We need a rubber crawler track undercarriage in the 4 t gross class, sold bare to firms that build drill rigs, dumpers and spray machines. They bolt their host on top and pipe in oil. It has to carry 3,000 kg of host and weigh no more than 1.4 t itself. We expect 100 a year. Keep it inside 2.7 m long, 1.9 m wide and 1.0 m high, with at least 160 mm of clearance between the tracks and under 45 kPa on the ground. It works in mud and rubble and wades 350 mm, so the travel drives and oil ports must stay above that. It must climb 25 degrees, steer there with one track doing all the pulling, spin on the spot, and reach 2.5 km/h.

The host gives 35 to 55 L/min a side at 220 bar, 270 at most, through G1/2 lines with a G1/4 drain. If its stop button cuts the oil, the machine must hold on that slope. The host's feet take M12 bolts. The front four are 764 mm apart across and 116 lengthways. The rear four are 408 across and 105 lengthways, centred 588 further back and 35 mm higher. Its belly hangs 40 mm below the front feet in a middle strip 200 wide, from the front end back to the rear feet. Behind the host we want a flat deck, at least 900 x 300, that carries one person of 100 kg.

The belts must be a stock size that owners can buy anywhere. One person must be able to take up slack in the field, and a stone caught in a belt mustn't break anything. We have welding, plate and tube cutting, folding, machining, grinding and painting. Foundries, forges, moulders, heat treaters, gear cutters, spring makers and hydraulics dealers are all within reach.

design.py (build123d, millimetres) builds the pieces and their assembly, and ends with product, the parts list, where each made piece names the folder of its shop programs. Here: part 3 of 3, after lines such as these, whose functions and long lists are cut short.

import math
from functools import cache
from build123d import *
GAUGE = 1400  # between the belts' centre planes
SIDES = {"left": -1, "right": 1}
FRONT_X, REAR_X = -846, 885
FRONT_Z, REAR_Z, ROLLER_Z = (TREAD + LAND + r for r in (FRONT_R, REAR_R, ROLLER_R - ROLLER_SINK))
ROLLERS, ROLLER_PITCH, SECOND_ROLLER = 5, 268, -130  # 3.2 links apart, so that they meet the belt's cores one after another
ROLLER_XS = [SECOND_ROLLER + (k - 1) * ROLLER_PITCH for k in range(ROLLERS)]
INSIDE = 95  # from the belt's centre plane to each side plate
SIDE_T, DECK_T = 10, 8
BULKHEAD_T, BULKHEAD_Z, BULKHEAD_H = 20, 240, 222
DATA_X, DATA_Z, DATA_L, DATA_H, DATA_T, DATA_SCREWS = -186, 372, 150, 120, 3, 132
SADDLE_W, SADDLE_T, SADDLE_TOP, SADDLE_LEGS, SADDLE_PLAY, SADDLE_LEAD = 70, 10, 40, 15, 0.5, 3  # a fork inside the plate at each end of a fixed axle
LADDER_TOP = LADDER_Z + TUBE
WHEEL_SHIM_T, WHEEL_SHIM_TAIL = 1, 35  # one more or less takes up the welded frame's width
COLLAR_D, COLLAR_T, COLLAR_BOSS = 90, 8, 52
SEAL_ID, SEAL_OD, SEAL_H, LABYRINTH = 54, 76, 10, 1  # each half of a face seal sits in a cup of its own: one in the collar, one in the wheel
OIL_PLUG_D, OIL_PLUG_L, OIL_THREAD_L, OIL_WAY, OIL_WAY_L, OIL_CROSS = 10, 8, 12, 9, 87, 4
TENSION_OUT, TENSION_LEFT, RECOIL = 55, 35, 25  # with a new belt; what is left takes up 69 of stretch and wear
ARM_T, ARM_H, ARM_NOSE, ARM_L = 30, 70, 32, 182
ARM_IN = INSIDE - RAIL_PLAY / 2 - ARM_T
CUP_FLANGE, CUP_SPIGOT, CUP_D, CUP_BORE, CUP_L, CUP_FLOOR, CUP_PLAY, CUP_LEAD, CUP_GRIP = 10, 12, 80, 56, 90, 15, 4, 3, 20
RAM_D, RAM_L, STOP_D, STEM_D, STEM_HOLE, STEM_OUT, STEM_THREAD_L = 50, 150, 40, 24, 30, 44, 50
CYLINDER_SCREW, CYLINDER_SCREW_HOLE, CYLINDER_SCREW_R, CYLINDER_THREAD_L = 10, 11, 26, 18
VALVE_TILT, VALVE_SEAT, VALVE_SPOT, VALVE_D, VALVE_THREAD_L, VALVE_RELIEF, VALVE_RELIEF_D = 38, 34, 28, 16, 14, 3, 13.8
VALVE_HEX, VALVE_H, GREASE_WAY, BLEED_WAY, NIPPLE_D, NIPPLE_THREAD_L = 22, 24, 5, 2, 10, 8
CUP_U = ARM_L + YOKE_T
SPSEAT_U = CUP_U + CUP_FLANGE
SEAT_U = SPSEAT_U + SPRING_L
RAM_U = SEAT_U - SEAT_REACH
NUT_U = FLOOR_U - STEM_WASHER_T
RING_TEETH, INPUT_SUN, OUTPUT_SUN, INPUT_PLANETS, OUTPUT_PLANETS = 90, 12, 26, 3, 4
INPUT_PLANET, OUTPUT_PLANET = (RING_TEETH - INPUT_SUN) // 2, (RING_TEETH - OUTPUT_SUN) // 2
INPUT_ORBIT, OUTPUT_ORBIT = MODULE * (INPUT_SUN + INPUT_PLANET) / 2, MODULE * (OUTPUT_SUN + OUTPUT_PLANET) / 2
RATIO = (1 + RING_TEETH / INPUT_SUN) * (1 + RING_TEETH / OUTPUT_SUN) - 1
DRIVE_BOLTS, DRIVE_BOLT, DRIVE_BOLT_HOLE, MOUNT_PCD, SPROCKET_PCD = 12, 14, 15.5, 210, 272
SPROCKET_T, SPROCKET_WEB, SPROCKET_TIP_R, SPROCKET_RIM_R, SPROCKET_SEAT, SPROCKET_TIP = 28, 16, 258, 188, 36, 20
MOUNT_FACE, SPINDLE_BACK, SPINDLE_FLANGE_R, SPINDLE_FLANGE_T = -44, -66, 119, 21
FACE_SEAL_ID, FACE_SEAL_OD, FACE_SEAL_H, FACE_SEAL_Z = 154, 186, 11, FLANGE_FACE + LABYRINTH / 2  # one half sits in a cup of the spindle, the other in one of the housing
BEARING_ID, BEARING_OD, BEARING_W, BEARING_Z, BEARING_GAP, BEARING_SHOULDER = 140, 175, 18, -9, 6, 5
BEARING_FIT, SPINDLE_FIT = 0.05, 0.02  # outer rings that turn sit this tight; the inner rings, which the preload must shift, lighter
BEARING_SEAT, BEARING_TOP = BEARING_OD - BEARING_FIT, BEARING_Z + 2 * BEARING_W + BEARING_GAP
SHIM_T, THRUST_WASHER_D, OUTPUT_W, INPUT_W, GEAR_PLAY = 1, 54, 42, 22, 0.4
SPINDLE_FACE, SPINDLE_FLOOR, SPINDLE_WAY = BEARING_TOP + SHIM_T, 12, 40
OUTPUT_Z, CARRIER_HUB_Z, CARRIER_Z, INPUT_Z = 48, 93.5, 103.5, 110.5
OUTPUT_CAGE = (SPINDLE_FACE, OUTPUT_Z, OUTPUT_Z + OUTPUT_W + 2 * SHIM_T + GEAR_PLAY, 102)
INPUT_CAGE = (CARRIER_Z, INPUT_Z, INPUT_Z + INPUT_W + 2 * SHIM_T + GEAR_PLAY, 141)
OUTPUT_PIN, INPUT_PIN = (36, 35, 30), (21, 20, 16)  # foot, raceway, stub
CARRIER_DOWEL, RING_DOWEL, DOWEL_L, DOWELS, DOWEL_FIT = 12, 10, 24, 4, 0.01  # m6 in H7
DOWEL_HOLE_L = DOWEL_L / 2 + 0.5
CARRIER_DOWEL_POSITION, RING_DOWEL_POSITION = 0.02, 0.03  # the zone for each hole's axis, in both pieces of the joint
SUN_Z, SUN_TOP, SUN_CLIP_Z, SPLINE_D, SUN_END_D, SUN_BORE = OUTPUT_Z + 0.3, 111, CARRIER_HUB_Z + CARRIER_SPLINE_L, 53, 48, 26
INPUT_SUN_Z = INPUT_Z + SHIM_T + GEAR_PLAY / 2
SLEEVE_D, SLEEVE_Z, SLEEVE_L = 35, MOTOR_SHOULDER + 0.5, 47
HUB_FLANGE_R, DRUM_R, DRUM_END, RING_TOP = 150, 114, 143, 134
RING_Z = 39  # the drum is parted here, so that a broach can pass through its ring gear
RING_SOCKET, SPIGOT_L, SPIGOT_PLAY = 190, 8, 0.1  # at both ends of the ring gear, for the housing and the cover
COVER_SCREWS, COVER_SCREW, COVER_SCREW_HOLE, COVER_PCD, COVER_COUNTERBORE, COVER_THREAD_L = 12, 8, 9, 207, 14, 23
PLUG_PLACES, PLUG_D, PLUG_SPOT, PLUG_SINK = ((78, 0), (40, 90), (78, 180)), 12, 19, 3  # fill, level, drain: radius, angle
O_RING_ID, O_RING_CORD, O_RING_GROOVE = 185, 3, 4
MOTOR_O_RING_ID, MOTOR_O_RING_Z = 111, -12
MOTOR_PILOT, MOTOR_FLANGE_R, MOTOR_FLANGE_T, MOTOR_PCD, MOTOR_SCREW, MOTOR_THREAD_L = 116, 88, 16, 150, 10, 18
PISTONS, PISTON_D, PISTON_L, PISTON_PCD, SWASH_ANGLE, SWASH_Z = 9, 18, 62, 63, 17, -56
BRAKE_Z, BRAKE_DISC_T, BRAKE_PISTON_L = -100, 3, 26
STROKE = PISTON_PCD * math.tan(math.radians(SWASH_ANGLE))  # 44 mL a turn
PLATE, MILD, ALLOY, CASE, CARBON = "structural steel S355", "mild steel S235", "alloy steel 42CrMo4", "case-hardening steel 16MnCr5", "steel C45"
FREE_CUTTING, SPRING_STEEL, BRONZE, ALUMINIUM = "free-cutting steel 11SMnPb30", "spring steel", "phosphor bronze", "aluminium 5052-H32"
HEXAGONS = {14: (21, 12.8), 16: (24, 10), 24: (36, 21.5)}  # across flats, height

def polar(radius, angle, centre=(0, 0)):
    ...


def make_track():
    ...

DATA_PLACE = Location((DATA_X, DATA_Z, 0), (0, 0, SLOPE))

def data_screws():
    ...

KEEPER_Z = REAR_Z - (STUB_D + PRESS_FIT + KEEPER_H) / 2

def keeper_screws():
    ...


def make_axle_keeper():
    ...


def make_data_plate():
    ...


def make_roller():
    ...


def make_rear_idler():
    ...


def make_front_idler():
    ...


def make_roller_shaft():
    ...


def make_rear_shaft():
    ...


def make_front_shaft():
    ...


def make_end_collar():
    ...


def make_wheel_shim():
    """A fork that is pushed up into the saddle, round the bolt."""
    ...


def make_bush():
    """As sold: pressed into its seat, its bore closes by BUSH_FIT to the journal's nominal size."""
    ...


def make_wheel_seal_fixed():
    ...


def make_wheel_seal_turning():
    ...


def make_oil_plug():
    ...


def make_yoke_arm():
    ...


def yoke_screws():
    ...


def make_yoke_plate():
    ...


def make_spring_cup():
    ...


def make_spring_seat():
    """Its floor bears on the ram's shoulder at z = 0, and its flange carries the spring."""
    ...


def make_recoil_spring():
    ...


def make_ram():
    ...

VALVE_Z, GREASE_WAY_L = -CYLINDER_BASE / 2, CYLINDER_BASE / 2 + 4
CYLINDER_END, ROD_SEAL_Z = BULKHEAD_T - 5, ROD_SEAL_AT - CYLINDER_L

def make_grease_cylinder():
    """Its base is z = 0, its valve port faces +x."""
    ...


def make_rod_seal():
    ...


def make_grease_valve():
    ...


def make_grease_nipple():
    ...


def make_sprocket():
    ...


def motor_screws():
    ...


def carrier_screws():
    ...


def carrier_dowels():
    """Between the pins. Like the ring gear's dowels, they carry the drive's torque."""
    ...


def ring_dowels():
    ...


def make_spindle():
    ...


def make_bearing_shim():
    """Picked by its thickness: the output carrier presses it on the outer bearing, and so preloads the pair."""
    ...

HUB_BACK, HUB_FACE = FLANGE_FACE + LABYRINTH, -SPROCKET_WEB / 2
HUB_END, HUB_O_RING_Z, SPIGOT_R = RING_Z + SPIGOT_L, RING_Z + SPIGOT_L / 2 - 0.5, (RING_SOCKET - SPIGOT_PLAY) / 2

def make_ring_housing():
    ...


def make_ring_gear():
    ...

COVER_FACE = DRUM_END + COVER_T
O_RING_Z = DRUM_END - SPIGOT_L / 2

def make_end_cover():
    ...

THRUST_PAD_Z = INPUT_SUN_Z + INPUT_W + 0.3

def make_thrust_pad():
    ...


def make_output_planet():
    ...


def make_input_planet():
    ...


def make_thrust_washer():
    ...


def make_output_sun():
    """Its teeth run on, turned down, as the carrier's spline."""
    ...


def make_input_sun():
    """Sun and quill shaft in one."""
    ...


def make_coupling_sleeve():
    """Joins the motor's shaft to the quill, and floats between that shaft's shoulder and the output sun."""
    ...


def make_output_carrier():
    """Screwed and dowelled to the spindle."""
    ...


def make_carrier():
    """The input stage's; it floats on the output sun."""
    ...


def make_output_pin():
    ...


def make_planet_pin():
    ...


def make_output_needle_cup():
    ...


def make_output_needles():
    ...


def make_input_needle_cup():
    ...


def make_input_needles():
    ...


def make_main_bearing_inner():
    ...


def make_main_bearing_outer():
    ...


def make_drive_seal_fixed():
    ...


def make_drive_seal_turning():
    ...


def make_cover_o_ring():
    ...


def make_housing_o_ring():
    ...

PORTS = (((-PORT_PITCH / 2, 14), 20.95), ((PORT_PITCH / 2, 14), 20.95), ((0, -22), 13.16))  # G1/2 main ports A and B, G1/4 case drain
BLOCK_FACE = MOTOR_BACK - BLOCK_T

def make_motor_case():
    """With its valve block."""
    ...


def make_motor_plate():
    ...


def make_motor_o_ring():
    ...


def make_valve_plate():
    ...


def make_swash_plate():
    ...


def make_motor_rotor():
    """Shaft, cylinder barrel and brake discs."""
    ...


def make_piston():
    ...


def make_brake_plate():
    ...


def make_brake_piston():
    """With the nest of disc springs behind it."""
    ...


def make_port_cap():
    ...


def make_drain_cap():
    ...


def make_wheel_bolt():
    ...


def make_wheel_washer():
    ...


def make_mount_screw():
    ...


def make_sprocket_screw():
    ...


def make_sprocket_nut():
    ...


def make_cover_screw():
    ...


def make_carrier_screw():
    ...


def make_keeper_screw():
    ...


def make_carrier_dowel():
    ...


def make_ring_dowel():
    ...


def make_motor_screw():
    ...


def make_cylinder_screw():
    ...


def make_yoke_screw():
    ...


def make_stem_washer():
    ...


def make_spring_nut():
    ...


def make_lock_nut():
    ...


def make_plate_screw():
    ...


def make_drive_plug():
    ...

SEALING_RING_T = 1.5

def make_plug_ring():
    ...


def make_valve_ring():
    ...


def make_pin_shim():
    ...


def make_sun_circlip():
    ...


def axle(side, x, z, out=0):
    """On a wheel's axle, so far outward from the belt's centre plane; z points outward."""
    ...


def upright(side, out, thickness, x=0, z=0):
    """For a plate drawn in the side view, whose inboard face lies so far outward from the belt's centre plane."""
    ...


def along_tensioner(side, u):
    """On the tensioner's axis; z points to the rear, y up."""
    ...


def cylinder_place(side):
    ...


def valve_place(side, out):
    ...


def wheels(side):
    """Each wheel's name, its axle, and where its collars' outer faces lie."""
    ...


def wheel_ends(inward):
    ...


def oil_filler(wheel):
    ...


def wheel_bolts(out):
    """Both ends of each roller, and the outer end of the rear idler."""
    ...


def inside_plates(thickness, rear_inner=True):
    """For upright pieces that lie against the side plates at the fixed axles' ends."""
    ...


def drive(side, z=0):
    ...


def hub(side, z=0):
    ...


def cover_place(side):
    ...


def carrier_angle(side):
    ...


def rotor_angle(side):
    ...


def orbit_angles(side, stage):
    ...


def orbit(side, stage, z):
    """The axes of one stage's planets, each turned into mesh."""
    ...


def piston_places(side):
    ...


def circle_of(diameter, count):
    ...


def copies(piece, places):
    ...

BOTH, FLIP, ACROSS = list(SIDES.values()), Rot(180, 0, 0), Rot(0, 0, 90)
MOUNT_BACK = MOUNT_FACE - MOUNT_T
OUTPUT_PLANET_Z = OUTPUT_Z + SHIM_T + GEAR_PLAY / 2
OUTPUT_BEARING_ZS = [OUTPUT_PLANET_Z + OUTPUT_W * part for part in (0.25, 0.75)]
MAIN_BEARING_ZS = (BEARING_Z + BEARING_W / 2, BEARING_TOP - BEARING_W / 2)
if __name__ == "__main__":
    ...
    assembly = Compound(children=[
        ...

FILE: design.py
        *copies(make_data_plate(), [upright(s, INSIDE + SIDE_T, DATA_T) * DATA_PLACE for s in BOTH]),  # Data plate
        *copies(make_plate_screw(), [axle(s, x, z, INSIDE + SIDE_T + DATA_T) for s in BOTH for x, z in data_screws()]),  # Plate screw
        *copies(make_track(), [Pos(0, s * GAUGE / 2, 0) for s in BOTH]),  # Track
        *copies(make_roller(), [axle(s, x, ROLLER_Z) for s in BOTH for x in ROLLER_XS]),  # Roller
        *copies(make_rear_idler(), [axle(s, REAR_X, REAR_Z) for s in BOTH]),  # Rear idler
        *copies(make_front_idler(), [axle(s, FRONT_X, FRONT_Z) for s in BOTH]),  # Front idler
        *copies(make_roller_shaft(), [axle(s, x, ROLLER_Z) for s in BOTH for x in ROLLER_XS]),  # Roller shaft
        *copies(make_rear_shaft(), [axle(s, REAR_X, REAR_Z) for s in BOTH]),  # Rear shaft
        *copies(make_front_shaft(), [axle(s, FRONT_X, FRONT_Z) for s in BOTH]),  # Front shaft
        *copies(make_end_collar(), wheel_ends(0)),  # End collar
        *copies(make_wheel_seal_fixed(), wheel_ends(COLLAR_T + SEAL_H)),  # Wheel seal fixed
        *copies(make_wheel_seal_turning(), wheel_ends(COLLAR_T + SEAL_H)),  # Wheel seal turning
        *copies(make_bush(), wheel_ends(COLLAR_T + 2 * SEAL_H)),  # Bush
        *copies(make_oil_plug(), [place * oil_filler(name) for s in BOTH for name, place, _ in wheels(s)]),  # Oil plug
        *copies(make_wheel_shim(), inside_plates(WHEEL_SHIM_T, rear_inner=False)),  # Wheel shim
        *copies(make_wheel_washer(), wheel_bolts(0)),  # Wheel washer
        *copies(make_wheel_bolt(), wheel_bolts(3)),  # Wheel bolt
        *copies(make_axle_keeper(), [upright(s, -INSIDE, SADDLE_T, REAR_X, KEEPER_Z) for s in BOTH]),  # Axle keeper
        *copies(make_keeper_screw(), [axle(s, x, z, -INSIDE - SIDE_T) * FLIP for s in BOTH for x, z in keeper_screws()]),  # Keeper screw
        *copies(make_yoke_arm(), [axle(s, FRONT_X, FRONT_Z, out * (ARM_IN + ARM_T / 2)) for s in BOTH for out in (-1, 1)]),  # Yoke arm
        *copies(make_yoke_plate(), [along_tensioner(s, ARM_L) for s in BOTH]),  # Yoke plate
        *copies(make_yoke_screw(), [along_tensioner(s, CUP_U) * Pos(*at) for s in BOTH for at in yoke_screws()]),  # Yoke screw
        *copies(make_spring_cup(), [along_tensioner(s, CUP_U) for s in BOTH]),  # Spring cup
        *copies(make_recoil_spring(), [along_tensioner(s, SPSEAT_U) for s in BOTH]),  # Recoil spring
        *copies(make_spring_seat(), [along_tensioner(s, RAM_U) for s in BOTH]),  # Spring seat
        *copies(make_ram(), [along_tensioner(s, RAM_U) for s in BOTH]),  # Ram
        *copies(make_stem_washer(), [along_tensioner(s, NUT_U) for s in BOTH]),  # Stem washer
        *copies(make_spring_nut(), [along_tensioner(s, NUT_U) * FLIP for s in BOTH]),  # Spring nut
        *copies(make_lock_nut(), [along_tensioner(s, NUT_U - HEXAGONS[STEM_D][1]) * FLIP for s in BOTH]),  # Lock nut
        *copies(make_grease_cylinder(), [cylinder_place(s) for s in BOTH]),  # Grease cylinder
        *copies(make_rod_seal(), [cylinder_place(s) * Pos(0, 0, ROD_SEAL_Z) for s in BOTH]),  # Rod seal
        *copies(make_cylinder_screw(), [cylinder_place(s) * Pos(0, way * CYLINDER_SCREW_R, BULKHEAD_T) for s in BOTH for way in (-1, 1)]),  # Cylinder screw
        *copies(make_valve_ring(), [valve_place(s, 0) for s in BOTH]),  # Valve ring
        *copies(make_grease_valve(), [valve_place(s, SEALING_RING_T) for s in BOTH]),  # Grease valve
        *copies(make_grease_nipple(), [valve_place(s, SEALING_RING_T + VALVE_H) for s in BOTH]),  # Grease nipple
        *copies(make_spindle(), [drive(s) for s in BOTH]),  # Spindle
        *copies(make_mount_screw(), [drive(s, MOUNT_BACK) * at * FLIP for s in BOTH for at in circle_of(MOUNT_PCD, DRIVE_BOLTS)]),  # Mount screw
        *copies(make_drive_seal_fixed(), [drive(s, FACE_SEAL_Z) for s in BOTH]),  # Drive seal fixed
        *copies(make_drive_seal_turning(), [drive(s, FACE_SEAL_Z) for s in BOTH]),  # Drive seal turning
        *copies(make_main_bearing_inner(), [drive(s, z) for s in BOTH for z in MAIN_BEARING_ZS]),  # Main bearing inner
        *copies(make_main_bearing_outer(), [drive(s, z) for s in BOTH for z in MAIN_BEARING_ZS]),  # Main bearing outer
        *copies(make_bearing_shim(), [drive(s, BEARING_TOP) for s in BOTH]),  # Bearing shim
        *copies(make_output_carrier(), [drive(s) for s in BOTH]),  # Output carrier
        *copies(make_carrier_dowel(), [drive(s, SPINDLE_FACE) * Pos(*at) for s in BOTH for at in carrier_dowels()]),  # Carrier dowel
        *copies(make_carrier_screw(), [drive(s, SPINDLE_FLOOR) * Pos(*at) * FLIP for s in BOTH for at in carrier_screws()]),  # Carrier screw
        *copies(make_ring_housing(), [hub(s) for s in BOTH]),  # Ring housing
        *copies(make_housing_o_ring(), [drive(s, HUB_O_RING_Z) for s in BOTH]),  # Housing O-ring
        *copies(make_ring_dowel(), [hub(s, RING_Z) * Pos(*at) for s in BOTH for at in ring_dowels()]),  # Ring dowel
        *copies(make_ring_gear(), [hub(s) for s in BOTH]),  # Ring gear
        *copies(make_sprocket(), [hub(s) for s in BOTH]),  # Sprocket
        *copies(make_sprocket_screw(), [hub(s, SPROCKET_WEB / 2) * at for s in BOTH for at in circle_of(SPROCKET_PCD, DRIVE_BOLTS)]),  # Sprocket screw
        *copies(make_sprocket_nut(), [hub(s, HUB_BACK) * at * FLIP * ACROSS for s in BOTH for at in circle_of(SPROCKET_PCD, DRIVE_BOLTS)]),  # Sprocket nut
        *copies(make_end_cover(), [cover_place(s) for s in BOTH]),  # End cover
        *copies(make_cover_o_ring(), [drive(s, O_RING_Z) for s in BOTH]),  # Cover O-ring
        *copies(make_thrust_pad(), [drive(s, THRUST_PAD_Z) for s in BOTH]),  # Thrust pad
        *copies(make_cover_screw(), [hub(s, COVER_FACE - COVER_SCREW) * at for s in BOTH for at in circle_of(COVER_PCD, COVER_SCREWS)]),  # Cover screw
        *copies(make_plug_ring(), [cover_place(s) * Pos(*polar(*at), COVER_FACE - PLUG_SINK) for s in BOTH for at in PLUG_PLACES]),  # Plug ring
        *copies(make_drive_plug(), [cover_place(s) * Pos(*polar(*at), COVER_FACE - PLUG_SINK + SEALING_RING_T) for s in BOTH for at in PLUG_PLACES]),  # Drive plug
        *copies(make_output_pin(), [at for s in BOTH for at in orbit(s, "output", 0)]),  # Output pin
        *copies(make_output_planet(), [at for s in BOTH for at in orbit(s, "output", OUTPUT_PLANET_Z)]),  # Output planet
        *copies(make_output_needle_cup(), [at for s in BOTH for z in OUTPUT_BEARING_ZS for at in orbit(s, "output", z)]),  # Output needle cup
        *copies(make_output_needles(), [at for s in BOTH for z in OUTPUT_BEARING_ZS for at in orbit(s, "output", z)]),  # Output needles
        *copies(make_thrust_washer(), [at for s in BOTH for z in (OUTPUT_Z, OUTPUT_CAGE[2] - SHIM_T) for at in orbit(s, "output", z)]),  # Thrust washer
        *copies(make_output_sun(), [drive(s) * Rot(0, 0, carrier_angle(s)) for s in BOTH]),  # Output sun
        *copies(make_carrier(), [drive(s) * Rot(0, 0, carrier_angle(s)) for s in BOTH]),  # Carrier
        *copies(make_sun_circlip(), [drive(s, SUN_CLIP_Z) for s in BOTH]),  # Sun circlip
        *copies(make_planet_pin(), [at for s in BOTH for at in orbit(s, "input", 0)]),  # Planet pin
        *copies(make_input_planet(), [at for s in BOTH for at in orbit(s, "input", INPUT_SUN_Z)]),  # Input planet
        *copies(make_input_needle_cup(), [at for s in BOTH for at in orbit(s, "input", INPUT_SUN_Z + INPUT_W / 2)]),  # Input needle cup
        *copies(make_input_needles(), [at for s in BOTH for at in orbit(s, "input", INPUT_SUN_Z + INPUT_W / 2)]),  # Input needles
        *copies(make_pin_shim(), [at for s in BOTH for z in (INPUT_Z, INPUT_CAGE[2] - SHIM_T) for at in orbit(s, "input", z)]),  # Pin shim
        *copies(make_input_sun(), [drive(s) * Rot(0, 0, rotor_angle(s)) for s in BOTH]),  # Input sun

        *copies(make_coupling_sleeve(), [drive(s, SLEEVE_Z) * Rot(0, 0, rotor_angle(s)) for s in BOTH]),  # Coupling sleeve
        *copies(make_motor_case(), [drive(s) * Rot(0, 0, 90 + 90 * s) for s in BOTH]),  # Motor case
        *copies(make_motor_plate(), [drive(s) * Rot(0, 0, 90 + 90 * s) for s in BOTH]),  # Motor plate
        *copies(make_motor_o_ring(), [drive(s, MOTOR_O_RING_Z) for s in BOTH]),  # Motor O-ring
        *copies(make_valve_plate(), [drive(s) for s in BOTH]),  # Valve plate
        *copies(make_swash_plate(), [drive(s) for s in BOTH]),  # Swash plate
        *copies(make_motor_rotor(), [drive(s) * Rot(0, 0, rotor_angle(s)) for s in BOTH]),  # Motor rotor
        *copies(make_piston(), [at for s in BOTH for at in piston_places(s)]),  # Piston
        *copies(make_brake_plate(), [drive(s, BRAKE_Z + k * BRAKE_DISC_T) for s in BOTH for k in (0, 2)]),  # Brake plate
        *copies(make_brake_piston(), [drive(s) for s in BOTH]),  # Brake piston
        *copies(make_port_cap(), [drive(s, BLOCK_FACE) * Rot(0, 0, 90 + 90 * s) * Pos(*at) * FLIP for s in BOTH for at, _ in PORTS[:2]]),  # Port cap
        *copies(make_drain_cap(), [drive(s, BLOCK_FACE) * Rot(0, 0, 90 + 90 * s) * Pos(*PORTS[2][0]) * FLIP for s in BOTH]),  # Drain cap
        *copies(make_motor_screw(), [drive(s, SPINDLE_BACK - MOTOR_FLANGE_T) * Pos(*at) * FLIP for s in BOTH for at in motor_screws()]),  # Motor screw
    ])

    def made(material, finish, *names, **more):
        return {name: {"folder": name.lower().replace(" ", "_"), "material": material, "finish": finish, **more} for name in names}

    def bought(name, material, finish, grams, **more):
        return {"bought": name, "material": material, "finish": finish, "grams": grams, **more}

    def thread(male, d, pitch, start, end):
        return {"male": male, "d": d, "pitch": pitch, "from": list(start), "to": list(end)}

    def on(side, name, count=1):
        """The copies of a piece on one side."""
        first = 1 + count * list(SIDES).index(side)
        return [f"{name}-{first + k}" for k in range(count)]

    def one(side, name):
        return on(side, name)[0]

    def at(place):
        return [round(v, 3) for v in place.position]

    def way_of(place):
        return [round(v, 6) for v in Plane(place).z_dir]

    def put(names, way, travel):
        return {"put": [names] if isinstance(names, str) else list(names), "from": list(way), "travel": travel}

    def dowel_pattern(holes, z, position, *datums):
        """Datums are (x, z) on the joint's face and on what centres the holes."""
        return {"datums": [[x, 0, height] for x, height in datums], "features": [{"at": [round(x, 3), round(y, 3), z], "size": "H7", "position": position} for x, y in holes]}

    PAINT = "black paint"
    MOTOR = "hydraulic axial piston cartridge motor 44 mL/rev, 270 bar, 1300 rpm, splined shaft JIS D 2001 25 x 18 x 1.25, with spring brake and counterbalance valve"
    WHEEL_SEAL, DRIVE_SEAL = "mechanical face seal, square-bore type DF, 54 x 76 x 20", "mechanical face seal, square-bore type DF, 154 x 186 x 22"
    MAIN_BEARING = "angular contact ball bearing 71828, 140 x 175 x 18"
    OUTPUT_BEARING, INPUT_BEARING = "needle roller bearing NK 35/20, 35 x 45 x 20", "drawn cup needle bearing HK2020, 20 x 26 x 20"
    pieces = {
        **made(PLATE, PAINT, "Inner plate", "Outer plate", "Top plate", "Shelf", "Drive mount", "Motor hood", "Mount rib", "Guide rail", "Bulkhead", "Nose tie", "Nose stop", "Saddle", "Axle keeper", "Long tube", "Tube boss", "Front tube",
               "Notch cap", "Notch tube", "Middle tube", "Rear tube", "Stub tube", "Strap", "Large gusset", "Small gusset", "Side gusset", "Nose gusset", "Mounting pad", "Platform rib", "Yoke arm", "Yoke plate"),
        **made(MILD, PAINT, "Platform"),
        **made(MILD, "zinc steel", "Wheel shim"),
        **made(ALUMINIUM, "#e8eae6 paint", "Data plate"),
        **made(ALLOY, PAINT, "Roller", "Rear idler", "Front idler", "Spring seat", "Sprocket", "Spindle", "Ring housing", "Ring gear"),
        **made(ALLOY, "steel", "Roller shaft", "Rear shaft", "Front shaft", "Carrier", "Output carrier", "Coupling sleeve"),
        **made(CARBON, "chrome", "Ram"),
        **made(CARBON, PAINT, "End collar", "Spring cup", "End cover"),
        **made(CARBON, PAINT, "Grease cylinder", threads=[thread(False, VALVE_D, 1.5, (VALVE_SEAT, 0, VALVE_Z), (VALVE_SEAT - VALVE_THREAD_L - 2, 0, VALVE_Z))]),
        **made(FREE_CUTTING, "zinc steel", "Grease valve", threads=[thread(True, VALVE_D, 1.5, (0, 0, -VALVE_RELIEF), (0, 0, -VALVE_THREAD_L))]),
        **made(SPRING_STEEL, PAINT, "Recoil spring"),  # 52CrMoV4 at 47 HRC, shot-peened and preset
        **made(CASE, "steel", "Output planet", "Input planet", "Output sun", "Input sun", "Output pin", "Planet pin"),
        **made(SPRING_STEEL, "steel", "Thrust washer", "Bearing shim"),
        **made(BRONZE, "bronze", "Thrust pad"),
        "Track": bought("rubber track belt 300 x 84 x 58, endless, with forged steel cores and steel cords", "rubber NR", "#666b6e rubber", 125000),
        "Bush": bought("flanged bimetal bush 40 x 44 x 30, flange 53, with oil groove, bore 40 once pressed in", "steel with sintered bronze lining", "bronze", 75),
        "Wheel seal fixed": bought(WHEEL_SEAL, "chilled iron with NBR", "dark grey", 70),
        "Wheel seal turning": bought(WHEEL_SEAL, "chilled iron with NBR", "dark grey", 70),
        "Drive seal fixed": bought(DRIVE_SEAL, "chilled iron with NBR", "dark grey", 260),
        "Drive seal turning": bought(DRIVE_SEAL, "chilled iron with NBR", "dark grey", 260),
        "Main bearing inner": bought(MAIN_BEARING, "bearing steel 100Cr6", "bright steel", 450),
        "Main bearing outer": bought(MAIN_BEARING, "bearing steel 100Cr6", "bright steel", 370),
        "Output needle cup": bought(OUTPUT_BEARING, "bearing steel 100Cr6", "bright steel", 55),
        "Output needles": bought(OUTPUT_BEARING, "bearing steel 100Cr6", "bright steel", 20),
        "Input needle cup": bought(INPUT_BEARING, "case-hardened sheet steel", "bright steel", 14),
        "Input needles": bought(INPUT_BEARING, "bearing steel 100Cr6", "bright steel", 10),
        "Motor case": bought(MOTOR, "ductile iron", PAINT, 10600, threads=[thread(False, d, 1.814 if d > 20 else 1.337, (x, y, BLOCK_FACE), (x, y, BLOCK_FACE + 16)) for (x, y), d in PORTS]),
        "Motor plate": bought(MOTOR, "aluminium", "grey paint", 3),
        "Valve plate": bought(MOTOR, "phosphor bronze", "bronze", 190),
        "Swash plate": bought(MOTOR, "hardened steel", "bright steel", 1800),
        "Motor rotor": bought(MOTOR, "hardened steel", "bright steel", 2850),
        "Piston": bought(MOTOR, "hardened steel", "bright steel", 100),
        "Brake plate": bought(MOTOR, "hardened steel", "bright steel", 80),
        "Brake piston": bought(MOTOR, "hardened steel", "bright steel", 950),
        "Port cap": bought("threaded port plug G1/2, polyethylene", "HDPE", "black plastic", 5, threads=[thread(True, PORTS[0][1], 1.814, (0, 0, 0), (0, 0, -10))]),
        "Drain cap": bought("threaded port plug G1/4, polyethylene", "HDPE", "#3c78b4 plastic", 2, threads=[thread(True, PORTS[2][1], 1.337, (0, 0, 0), (0, 0, -10))]),
        "Rod seal": bought("hydraulic rod seal 50 x 60 x 7, polyurethane u-cup, 400 bar", "TPU", "blue", 6),
        "Grease nipple": bought("cone-head grease nipple M10x1 with check ball, 400 bar", "zinc steel", "zinc steel", 6, threads=[thread(True, 10, 1, (0, 0, -5.5), (0, 0, 0))]),
        "Oil plug": bought("taper screw plug DIN906 M10x1, steel, hexagon socket 5", "mild steel S235", "blackened steel", 4, threads=[thread(True, OIL_PLUG_D, 1, (0, 0, 0), (0, 0, -OIL_PLUG_L))]),
        "Drive plug": bought("screw plug DIN908 M12x1.5, steel, hexagon socket 6", "mild steel S235", "blackened steel", 13, threads=[thread(True, PLUG_D, 1.5, (0, 0, -2.25), (0, 0, -12))]),
        "Plug ring": bought("flat sealing ring DIN 7603 12 x 15.5 x 1.5, copper, for M12", "copper", "copper", 1),
        "Valve ring": bought("flat sealing ring DIN 7603 16 x 22 x 1.5, copper, for M16", "copper", "copper", 2),
        "Pin shim": bought("hardened axial washer AS 2035, 20 x 35 x 1", "spring steel", "bright steel", 5),
        "Sun circlip": bought("shaft circlip DIN 471 48 x 1.75, groove 45.5 x 1.85", "spring steel", "blackened spring steel", 8, flexible=True),
        "Carrier dowel": bought("hardened dowel pin 12 m6 x 24, steel, ISO 8734", "hardened steel", "bright steel", 21),
        "Ring dowel": bought("hardened dowel pin 10 m6 x 24, steel, ISO 8734", "hardened steel", "bright steel", 15),
        "Motor O-ring": {"bought": f"ORING {MOTOR_O_RING_ID}x{O_RING_CORD}", "material": "rubber NBR"},
        **{name: {"bought": f"ORING {O_RING_ID}x{O_RING_CORD}", "material": "rubber NBR"} for name in ("Cover O-ring", "Housing O-ring")},
        # Screws are grade 10.9 and nuts grade 10; all go in with threadlocker
        **{name: {"bought": size, "finish": "blackened steel"} for name, size in {
            "Wheel bolt": "ISO4017 M16x35", "Wheel washer": "ISO7089 M16", "Mount screw": "ISO4762 M14x35", "Sprocket screw": "ISO4762 M14x45", "Sprocket nut": "ISO4032 M14", "Cover screw": "ISO4762 M8x130",
            "Carrier screw": "ISO4762 M12x35", "Keeper screw": "ISO4762 M10x20", "Motor screw": "ISO4762 M10x30", "Cylinder screw": "ISO4762 M10x35", "Yoke screw": "ISO4762 M12x45", "Stop screw": "ISO4762 M12x40",
            "Stem washer": "ISO7089 M24", "Spring nut": "ISO4032 M24", "Lock nut": "ISO4035 M24"}.items()},
        "Plate screw": {"bought": "ISO7380 M6x12"},
    }

    CARRIER_JOINT, RING_JOINT, IN_HOLE = (SPINDLE_WAY / 2 + 5, SPINDLE_FACE), (DRUM_R - 3, RING_Z), DOWEL_HOLE_L / 2
    tolerances = {
        "Spindle": dowel_pattern(carrier_dowels(), SPINDLE_FACE - IN_HOLE, CARRIER_DOWEL_POSITION, CARRIER_JOINT, ((BEARING_ID + SPINDLE_FIT) / 2, MAIN_BEARING_ZS[1])),
        "Output carrier": dowel_pattern(carrier_dowels(), SPINDLE_FACE + IN_HOLE, CARRIER_DOWEL_POSITION, CARRIER_JOINT, *[(way * (OUTPUT_ORBIT + OUTPUT_PIN[0] / 2), SPINDLE_FACE + IN_HOLE) for way in (1, -1)]),
        "Ring housing": dowel_pattern(ring_dowels(), RING_Z - IN_HOLE, RING_DOWEL_POSITION, RING_JOINT, (SPIGOT_R, RING_Z + 1)),
        "Ring gear": dowel_pattern(ring_dowels(), RING_Z + IN_HOLE, RING_DOWEL_POSITION, RING_JOINT, (RING_SOCKET / 2, RING_Z + SPIGOT_L / 2)),
    }

    DOWNWARD, UPWARD, FORWARD, REARWARD = [0, 0, -1], [0, 0, 1], [-1, 0, 0], [1, 0, 0]
    bodies, joins, joints, stops, couples, followers, springs, drives = {"frame": []}, [], [], [], [], [], [], []
    side_frames, ladder_steps, frame_steps, fitting_steps = [], [], [], []

    def weld(piece, *others):
        joins.extend([piece, other, "weld"] for other in others)  # MAG fillet welds

    def press(inner, outer):
        joins.append([inner, outer, "press"])

    def hinge(name, parent, members, place):
        bodies[name] = members
        joints.append({"name": name, "type": "hinge", "on": parent, "moves": name, "at": at(place), "axis": [0, -1, 0]})

    def mesh(follows, leads, ratio, between):
        couples.append({"follows": follows, "drive": leads, "ratio": ratio, "between": between})

    for side, s in SIDES.items():
        OUT, IN = [0, s, 0], [0, -s, 0]

        # Side frame
        inner, outer, top, shelf, mount, hood, bulkhead = (one(side, n) for n in ("Inner plate", "Outer plate", "Top plate", "Shelf", "Drive mount", "Motor hood", "Bulkhead"))
        rails, ribs, tie, saddles = on(side, "Guide rail", 4), on(side, "Mount rib", 2), one(side, "Nose tie"), on(side, "Saddle", 2 * ROLLERS + 2)
        weld(inner, top, shelf, bulkhead, tie, *rails[:2], *saddles[0::2])
        weld(outer, top, shelf, bulkhead, tie, *rails[2:], *saddles[1::2])
        weld(mount, shelf, hood, *ribs)
        weld(shelf, hood, *ribs)
        side_frames.append({"group": f"{side} outer wall", "steps": [{"put": [outer]}, put(rails[2:] + saddles[1::2], IN, 60)]})  # a jig sets the saddles by the plate's holes
        side_frames.append({"group": f"{side} side frame", "steps": [
            {"put": [inner]}, put(rails[:2] + saddles[0::2], OUT, 60), put([bulkhead, tie], OUT, 250), put(top, OUT, 250), put(shelf, OUT, 250), put(f"@{side} outer wall", OUT, 100),
            put(mount, OUT, 250), put(hood, UPWARD, 450), put(ribs, IN, 150)]})

        # Ladder
        long_tube, front_tube, cap, stubs, pad, rib = one(side, "Long tube"), one(side, "Front tube"), one(side, "Notch cap"), on(side, "Stub tube", 2), one(side, "Mounting pad"), one(side, "Platform rib")
        large, small, gussets, nose = on(side, "Large gusset", 2), on(side, "Small gusset", 2), on(side, "Side gusset", 6), one(side, "Nose gusset")
        weld(cap, "Notch tube-1", front_tube)
        weld(long_tube, front_tube, "Rear tube-1", "Middle tube-1", "Strap-1", *on(side, "Tube boss", 2), *stubs, *large, *small)
        weld(inner, front_tube, "Rear tube-1", *stubs, *gussets, nose)
        weld(front_tube, large[0], gussets[0], nose)
        weld("Middle tube-1", large[1], small[0])
        weld("Rear tube-1", small[1], gussets[5], pad, rib)
        weld(stubs[0], *gussets[1:3])
        weld(stubs[1], *gussets[3:5])
        weld("Platform-1", rib)
        ladder_steps += [put(cap, OUT, 60), put(front_tube, OUT, 60), put(long_tube, UPWARD, 150), put(stubs, OUT, 60), put(large + small, UPWARD, 150), put([pad, *on(side, "Tube boss", 2)], UPWARD, 150), put(rib, OUT, 60)]
        frame_steps += [put(f"@{side} side frame", OUT, 200), put(gussets + [nose], DOWNWARD, 200)]

        # Rollers and idlers
        shafts = on(side, "Roller shaft", ROLLERS) + [one(side, "Rear shaft"), one(side, "Front shaft")]
        shells = on(side, "Roller", ROLLERS) + [one(side, "Rear idler"), one(side, "Front idler")]
        collars, fixed, turning, bushes = (on(side, n, 2 * len(shells)) for n in ("End collar", "Wheel seal fixed", "Wheel seal turning", "Bush"))
        plugs, track = on(side, "Oil plug", len(shells)), one(side, "Track")
        for k, (name, place, _) in enumerate(wheels(s)):
            front, ends = name == "front idler", slice(2 * k, 2 * k + 2)
            hinge(f"{side} {name}", f"{side} yoke" if front else "frame", [shells[k], *bushes[ends], *turning[ends]] + [plugs[k]] * (not front), place)
            couples.append({"follows": f"{side} {name}", "drive": f"{side} drive", "between": [shells[k], one(side, "Sprocket")], "belt": track})
            steps = [{"put": [shells[k]]}]
            for end, way in ((2 * k, IN), (2 * k + 1, OUT)):
                press(bushes[end], shells[k])
                press(turning[end], shells[k])
                press(fixed[end], collars[end])
                press(shafts[k], collars[end])
                steps += [put(bushes[end], way, 60), put([turning[end], fixed[end]], way, 40)]
            steps += [put(shafts[k], OUT, 220), put(collars[2 * k], IN, 80), put(collars[2 * k + 1], OUT, 80), put(plugs[k], way_of(place * oil_filler(name)), 60)]
            fitting_steps.append({"group": f"{side} {name}", "steps": steps})

        # Tensioner
        arms, yoke_plate, cup, spring, seat, ram, cylinder = on(side, "Yoke arm", 2), *(one(side, n) for n in ("Yoke plate", "Spring cup", "Recoil spring", "Spring seat", "Ram", "Grease cylinder"))
        stem_washer, nut, lock_nut, yoke_bolts = one(side, "Stem washer"), one(side, "Spring nut"), one(side, "Lock nut"), on(side, "Yoke screw", 4)
        nose_stops = on(side, "Nose stop", 2)
        bodies[f"{side} ram"] = [ram, seat, stem_washer, nut, lock_nut]
        bodies[f"{side} yoke"] = [*arms, yoke_plate, cup, spring, *yoke_bolts, shafts[-1], *collars[-2:], *fixed[-2:], plugs[-1]]
        press(shafts[-1], arms[0])
        press(shafts[-1], arms[1])
        press(cup, spring)
        press(one(side, "Rod seal"), cylinder)
        joints += [
            {"name": f"{side} tension", "type": "slide", "on": "frame", "moves": f"{side} ram", "at": at(along_tensioner(s, RAM_U + RAM_L)), "axis": FORWARD, "range": [-TENSION_OUT, TENSION_LEFT], "holds_by": "load"},
            {"name": f"{side} recoil", "type": "slide", "on": f"{side} ram", "moves": f"{side} yoke", "at": at(along_tensioner(s, CUP_U + CUP_L)), "axis": REARWARD, "range": [0, RECOIL]}]
        stops += [{"joint": f"{side} tension", "at": -TENSION_OUT, "between": [ram, cylinder]}, {"joint": f"{side} tension", "at": TENSION_LEFT, "between": [arms[0], nose_stops[0]]},
                  {"joint": f"{side} recoil", "at": 0, "between": [cup, stem_washer]}, {"joint": f"{side} recoil", "at": RECOIL, "between": [cup, ram]}]
        springs.append({"copy": spring, "from": [f"{side} yoke", at(along_tensioner(s, SPSEAT_U))], "to": [f"{side} ram", at(along_tensioner(s, SEAT_U))]})
        valve_way = way_of(valve_place(s, 0))
        fitting_steps += [
            {"group": f"{side} cylinder", "steps": [{"put": [cylinder]}, put(one(side, "Rod seal"), FORWARD, 40), *[put(one(side, n), valve_way, 40) for n in ("Valve ring", "Grease valve", "Grease nipple")]]},
            {"group": f"{side} spring pack", "steps": [{"put": [ram]}, *[put(n, FORWARD, 400) for n in (seat, spring, cup, stem_washer, nut, lock_nut)]]},  # a press shortens the spring while the nuts go on
            {"group": f"{side} tensioner", "steps": [{"put": [f"@{side} front idler"]}, put(arms[0], IN, 60), put(arms[1], OUT, 60), put(yoke_plate, REARWARD, 60), put(yoke_bolts, REARWARD, 60)]},
            put(f"@{side} cylinder", FORWARD, 900), put(on(side, "Cylinder screw", 2), REARWARD, 50), put(f"@{side} spring pack", FORWARD, 900), put(f"@{side} tensioner", FORWARD, 900),
            put(nose_stops, FORWARD, 60), put(on(side, "Stop screw", 4), FORWARD, 60)]

        # Each fixed wheel is lifted into its saddles and hung on its bolts; its shims go in before these are tightened
        shims, washers, bolts = (on(side, n, 2 * ROLLERS + 1) for n in ("Wheel shim", "Wheel washer", "Wheel bolt"))
        for k, (name, *_) in enumerate(wheels(s)[:-1]):
            ends = [(2 * k, OUT)] if name == "rear idler" else [(2 * k, IN), (2 * k + 1, OUT)]
            fitting_steps += [put(f"@{side} {name}", DOWNWARD, 250), *[put(fasteners[end], way, 50) for end, way in ends for fasteners in (washers, bolts)], put([shims[end] for end, _ in ends], DOWNWARD, 100)]
        fitting_steps += [put(one(side, "Axle keeper"), DOWNWARD, 100), put(on(side, "Keeper screw", 2), IN, 40)]

        # Travel drive
        spindle, housing, cover, sprocket, carrier, sun, quill, rotor = (one(side, n) for n in ("Spindle", "Ring housing", "End cover", "Sprocket", "Carrier", "Output sun", "Input sun", "Motor rotor"))
        races, cups = on(side, "Main bearing inner", 2), on(side, "Main bearing outer", 2)
        face_seal = [one(side, "Drive seal fixed"), one(side, "Drive seal turning")]
        sprocket_screws, sprocket_nuts, cover_screws = on(side, "Sprocket screw", DRIVE_BOLTS), on(side, "Sprocket nut", DRIVE_BOLTS), on(side, "Cover screw", COVER_SCREWS)
        plug_rings, drive_plugs, cover_ring, thrust_pad = on(side, "Plug ring", 3), on(side, "Drive plug", 3), one(side, "Cover O-ring"), one(side, "Thrust pad")
        ring, housing_ring, output_carrier, sleeve = (one(side, n) for n in ("Ring gear", "Housing O-ring", "Output carrier", "Coupling sleeve"))
        carrier_dowel_pins, ring_dowel_pins, pistons = on(side, "Carrier dowel", DOWELS), on(side, "Ring dowel", DOWELS), on(side, "Piston", PISTONS)
        hinge(f"{side} drive", "frame", [housing, ring, cover, sprocket, *cups, face_seal[1], *ring_dowel_pins, *sprocket_screws, *sprocket_nuts, *cover_screws, *plug_rings, *drive_plugs, housing_ring, cover_ring, thrust_pad], drive(s))
        hinge(f"{side} rotor", "frame", [rotor, sleeve, quill], drive(s))
        hinge(f"{side} carrier", "frame", [sun, carrier, one(side, "Sun circlip"), *on(side, "Planet pin", INPUT_PLANETS), *on(side, "Pin shim", 2 * INPUT_PLANETS), *on(side, "Input needles", INPUT_PLANETS)], drive(s))
        for race, outer_ring in zip(races, cups):
            press(spindle, race)
            press(outer_ring, housing)
        press(face_seal[0], spindle)
        press(face_seal[1], housing)
        press(thrust_pad, cover)
        for carrier_pin, ring_pin in zip(carrier_dowel_pins, ring_dowel_pins):
            press(carrier_pin, spindle)
            press(ring_pin, housing)
        planet_steps = {}
        for stage, parent, cage, pin_name, washer_name, z, rows in (("output", "frame", output_carrier, "Output pin", "Thrust washer", OUTPUT_Z, 2), ("input", f"{side} carrier", carrier, "Planet pin", "Pin shim", INPUT_Z, 1)):
            angles, planet_steps[stage] = orbit_angles(s, stage), []
            count = len(angles)
            planets, needle_cups, needle_cages = (on(side, f"{stage.title()} {n}", each * count) for n, each in (("planet", 1), ("needle cup", rows), ("needles", rows)))
            pins, side_washers = on(side, pin_name, count), on(side, washer_name, 2 * count)
            for k, place in enumerate(orbit(s, stage, z)):
                name, radial = f"{side} {stage} planet {k + 1}", way_of(drive(s) * Rot(0, 0, angles[k]) * Rot(0, 90, 0))
                bearings = list(zip(needle_cups[k::count], needle_cages[k::count]))
                hinge(name, parent, [planets[k], *needle_cups[k::count]], place)
                press(pins[k], cage)
                for outer_ring, _ in bearings:
                    press(outer_ring, planets[k])
                ratio = RING_TEETH / OUTPUT_PLANET if stage == "output" else (1 + RING_TEETH / OUTPUT_SUN) * RING_TEETH / INPUT_PLANET
                mesh(name, f"{side} drive", ratio, [planets[k], ring])
                fitting_steps.append({"group": name, "steps": [{"put": [planets[k]]}, *[put(bearing, OUT, 50) for bearing in bearings]]})
                planet_steps[stage] += [put(side_washers[k::count], radial, 80), put(f"@{name}", radial, 80), put(pins[k], IN, 80)]
        mesh(f"{side} carrier", f"{side} output planet 1", -OUTPUT_PLANET / OUTPUT_SUN, [sun, on(side, "Output planet", OUTPUT_PLANETS)[0]])
        mesh(f"{side} rotor", f"{side} input planet 1", -RATIO / ratio, [quill, on(side, "Input planet", INPUT_PLANETS)[0]])
        for k, (piston, place) in enumerate(zip(pistons, piston_places(s))):
            name = f"{side} piston {k + 1}"
            bodies[name] = [piston]
            joints.append({"name": name, "type": "slide", "on": f"{side} rotor", "moves": name, "at": at(place), "axis": OUT,
                           "range": [round(way * STROKE / 2 - (drive(s).inverse() * place).position.Y * STROKE / PISTON_PCD + way, 1) for way in (-1, 1)]})
            followers.append({"joint": name, "between": [piston, one(side, "Swash plate")], "toward": 1})  # oil pressure keeps it there, not a spring
        press(one(side, "Motor plate"), one(side, "Motor case"))
        drives.append({"joint": f"{side} drive", "by": [one(side, "Motor case"), rotor], "rated": 4800, "peak": 5900, "speed": 195, "brake": True})
        motor = [one(side, n) for n in ("Motor case", "Motor plate", "Valve plate", "Swash plate", "Motor rotor", "Brake piston")] + pistons + on(side, "Brake plate", 2)
        fitting_steps += [
            {"group": f"{side} output stage", "steps": [{"put": [output_carrier]}, *planet_steps["output"]]},
            {"group": f"{side} input stage", "steps": [{"put": [carrier]}, put(sun, IN, 30), put(one(side, "Sun circlip"), OUT, 50), put(quill, OUT, 130), *planet_steps["input"]]},
            {"group": f"{side} motor", "steps": [{"put": motor}, put(one(side, "Motor O-ring"), OUT, 50), put(sleeve, OUT, 40)]},
            {"group": f"{side} cover", "steps": [{"put": [cover]}, put(thrust_pad, IN, 30), put(cover_ring, IN, 30)]},
            {"group": f"{side} hub", "steps": [  # the housing lies on its flange under the press, and the bearing is pushed by its outer ring
                {"put": [housing]}, put(ring_dowel_pins, OUT, 40), put([races[0], cups[0]], IN, 60), put(face_seal[1], IN, 40)]},
            {"group": f"{side} travel drive", "steps": [  # a stepped sleeve presses the hub on by inner ring and housing at once; the second bearing is pushed by both rings, with spindle and flange backed
                {"put": [spindle]}, put(face_seal[0], OUT, 100), put(f"@{side} hub", OUT, 100), put([races[1], cups[1]], OUT, 60), put(one(side, "Bearing shim"), OUT, 40),
                put(carrier_dowel_pins, OUT, 40), put(housing_ring, OUT, 30), put(f"@{side} output stage", OUT, 40), put(on(side, "Carrier screw", 2 * OUTPUT_PLANETS), IN, 130),
                put(ring, OUT, 80), put(f"@{side} motor", IN, 130), put(on(side, "Motor screw", 4), IN, 50), put(on(side, "Port cap", 2) + on(side, "Drain cap"), IN, 30),
                put(f"@{side} input stage", OUT, 140), put(f"@{side} cover", OUT, 40), put(cover_screws, OUT, 150), put(plug_rings, OUT, 20), put(drive_plugs, OUT, 30),
                put(sprocket, OUT, 200), put(sprocket_screws, OUT, 60), put(sprocket_nuts, IN, 30)]},
            put(f"@{side} travel drive", OUT, 350), put(on(side, "Mount screw", DRIVE_BOLTS), IN, 220),
            {"put": [track], "in_place": "wound"},  # the endless belt is levered over the wheels while the idler is let back
            put(one(side, "Data plate"), OUT, 30), put(on(side, "Plate screw", 2), OUT, 30)]
    weld("Rear tube-1", "Platform-1")

    # Supply: each motor takes 35 to 55 L/min at 22 MPa (27 at most) from the host's valve at its two G1/2 ports, and drains at its G1/4 port.
    # Travel pressure lifts its brake; the host's stop button cuts the oil, and the brakes set. The unit is shipped with capped ports and no hoses.
    product = {
        "name": "Triangular rubber-track undercarriage, 4 t",
        "yearly": 100,
        "pieces": pieces, "bodies": bodies, "joins": joins, "joints": joints, "stops": stops, "couples": couples, "followers": followers, "springs": springs, "drives": drives,
        "tolerances": tolerances,
        "rolls": {"along": FORWARD, "wheels": []},
        "tools": [{"on": "Middle tube-1", "at": [0, 0, LADDER_TOP], "payload_kg": 3000}],  # the middle of the host, which stands on the long tubes and the pads
        "carries": [{"on": ["Long tube-1", "Long tube-2", "Mounting pad-1", "Mounting pad-2"], "newtons": 30000}],
        "order": [*side_frames, {"put": ["Notch tube-1", "Middle tube-1", "Rear tube-1", "Strap-1"]}, put("Platform-1", REARWARD, 60), *ladder_steps, *frame_steps, *fitting_steps],
        "show": [{"move": {"left drive": 200, "right drive": 200, "roll": 840}, "seconds": 1.6, "steady": True},
                 {"move": {"left drive": 100, "right drive": 300}, "seconds": 0.8, "steady": True},
                 {"move": {"left drive": 200, "right drive": 200}, "seconds": 0.8, "steady": True},
                 {"move": {"left drive": 0, "right drive": 0, "roll": 0}, "seconds": 1.6, "steady": True},
                 {"move": {"left tension": -45, "right tension": -45}, "seconds": 0.6},
                 {"move": {"left tension": 0, "right tension": 0}, "seconds": 0.6}],
        "spec": {"grams": 1140000,
                 "loads": [{"joint": "left drive", "newton_metres": 5900}, {"on": "Roller-3", "newtons": 20000, "way": UPWARD},  # stall; half the gross weight on one roller
                           {"on": "Front idler-1", "newtons": 50000, "way": REARWARD}, {"in": "Grease cylinder-1", "bar": 285}],  # both strands at stall, in reverse; the spring on its stop
                 "mates": [["Motor case-1", "G1/2"], ["Motor case-1", "G1/4"], ["Mounting pad-1", "M12"], ["Tube boss-1", "M12"]]},
    }
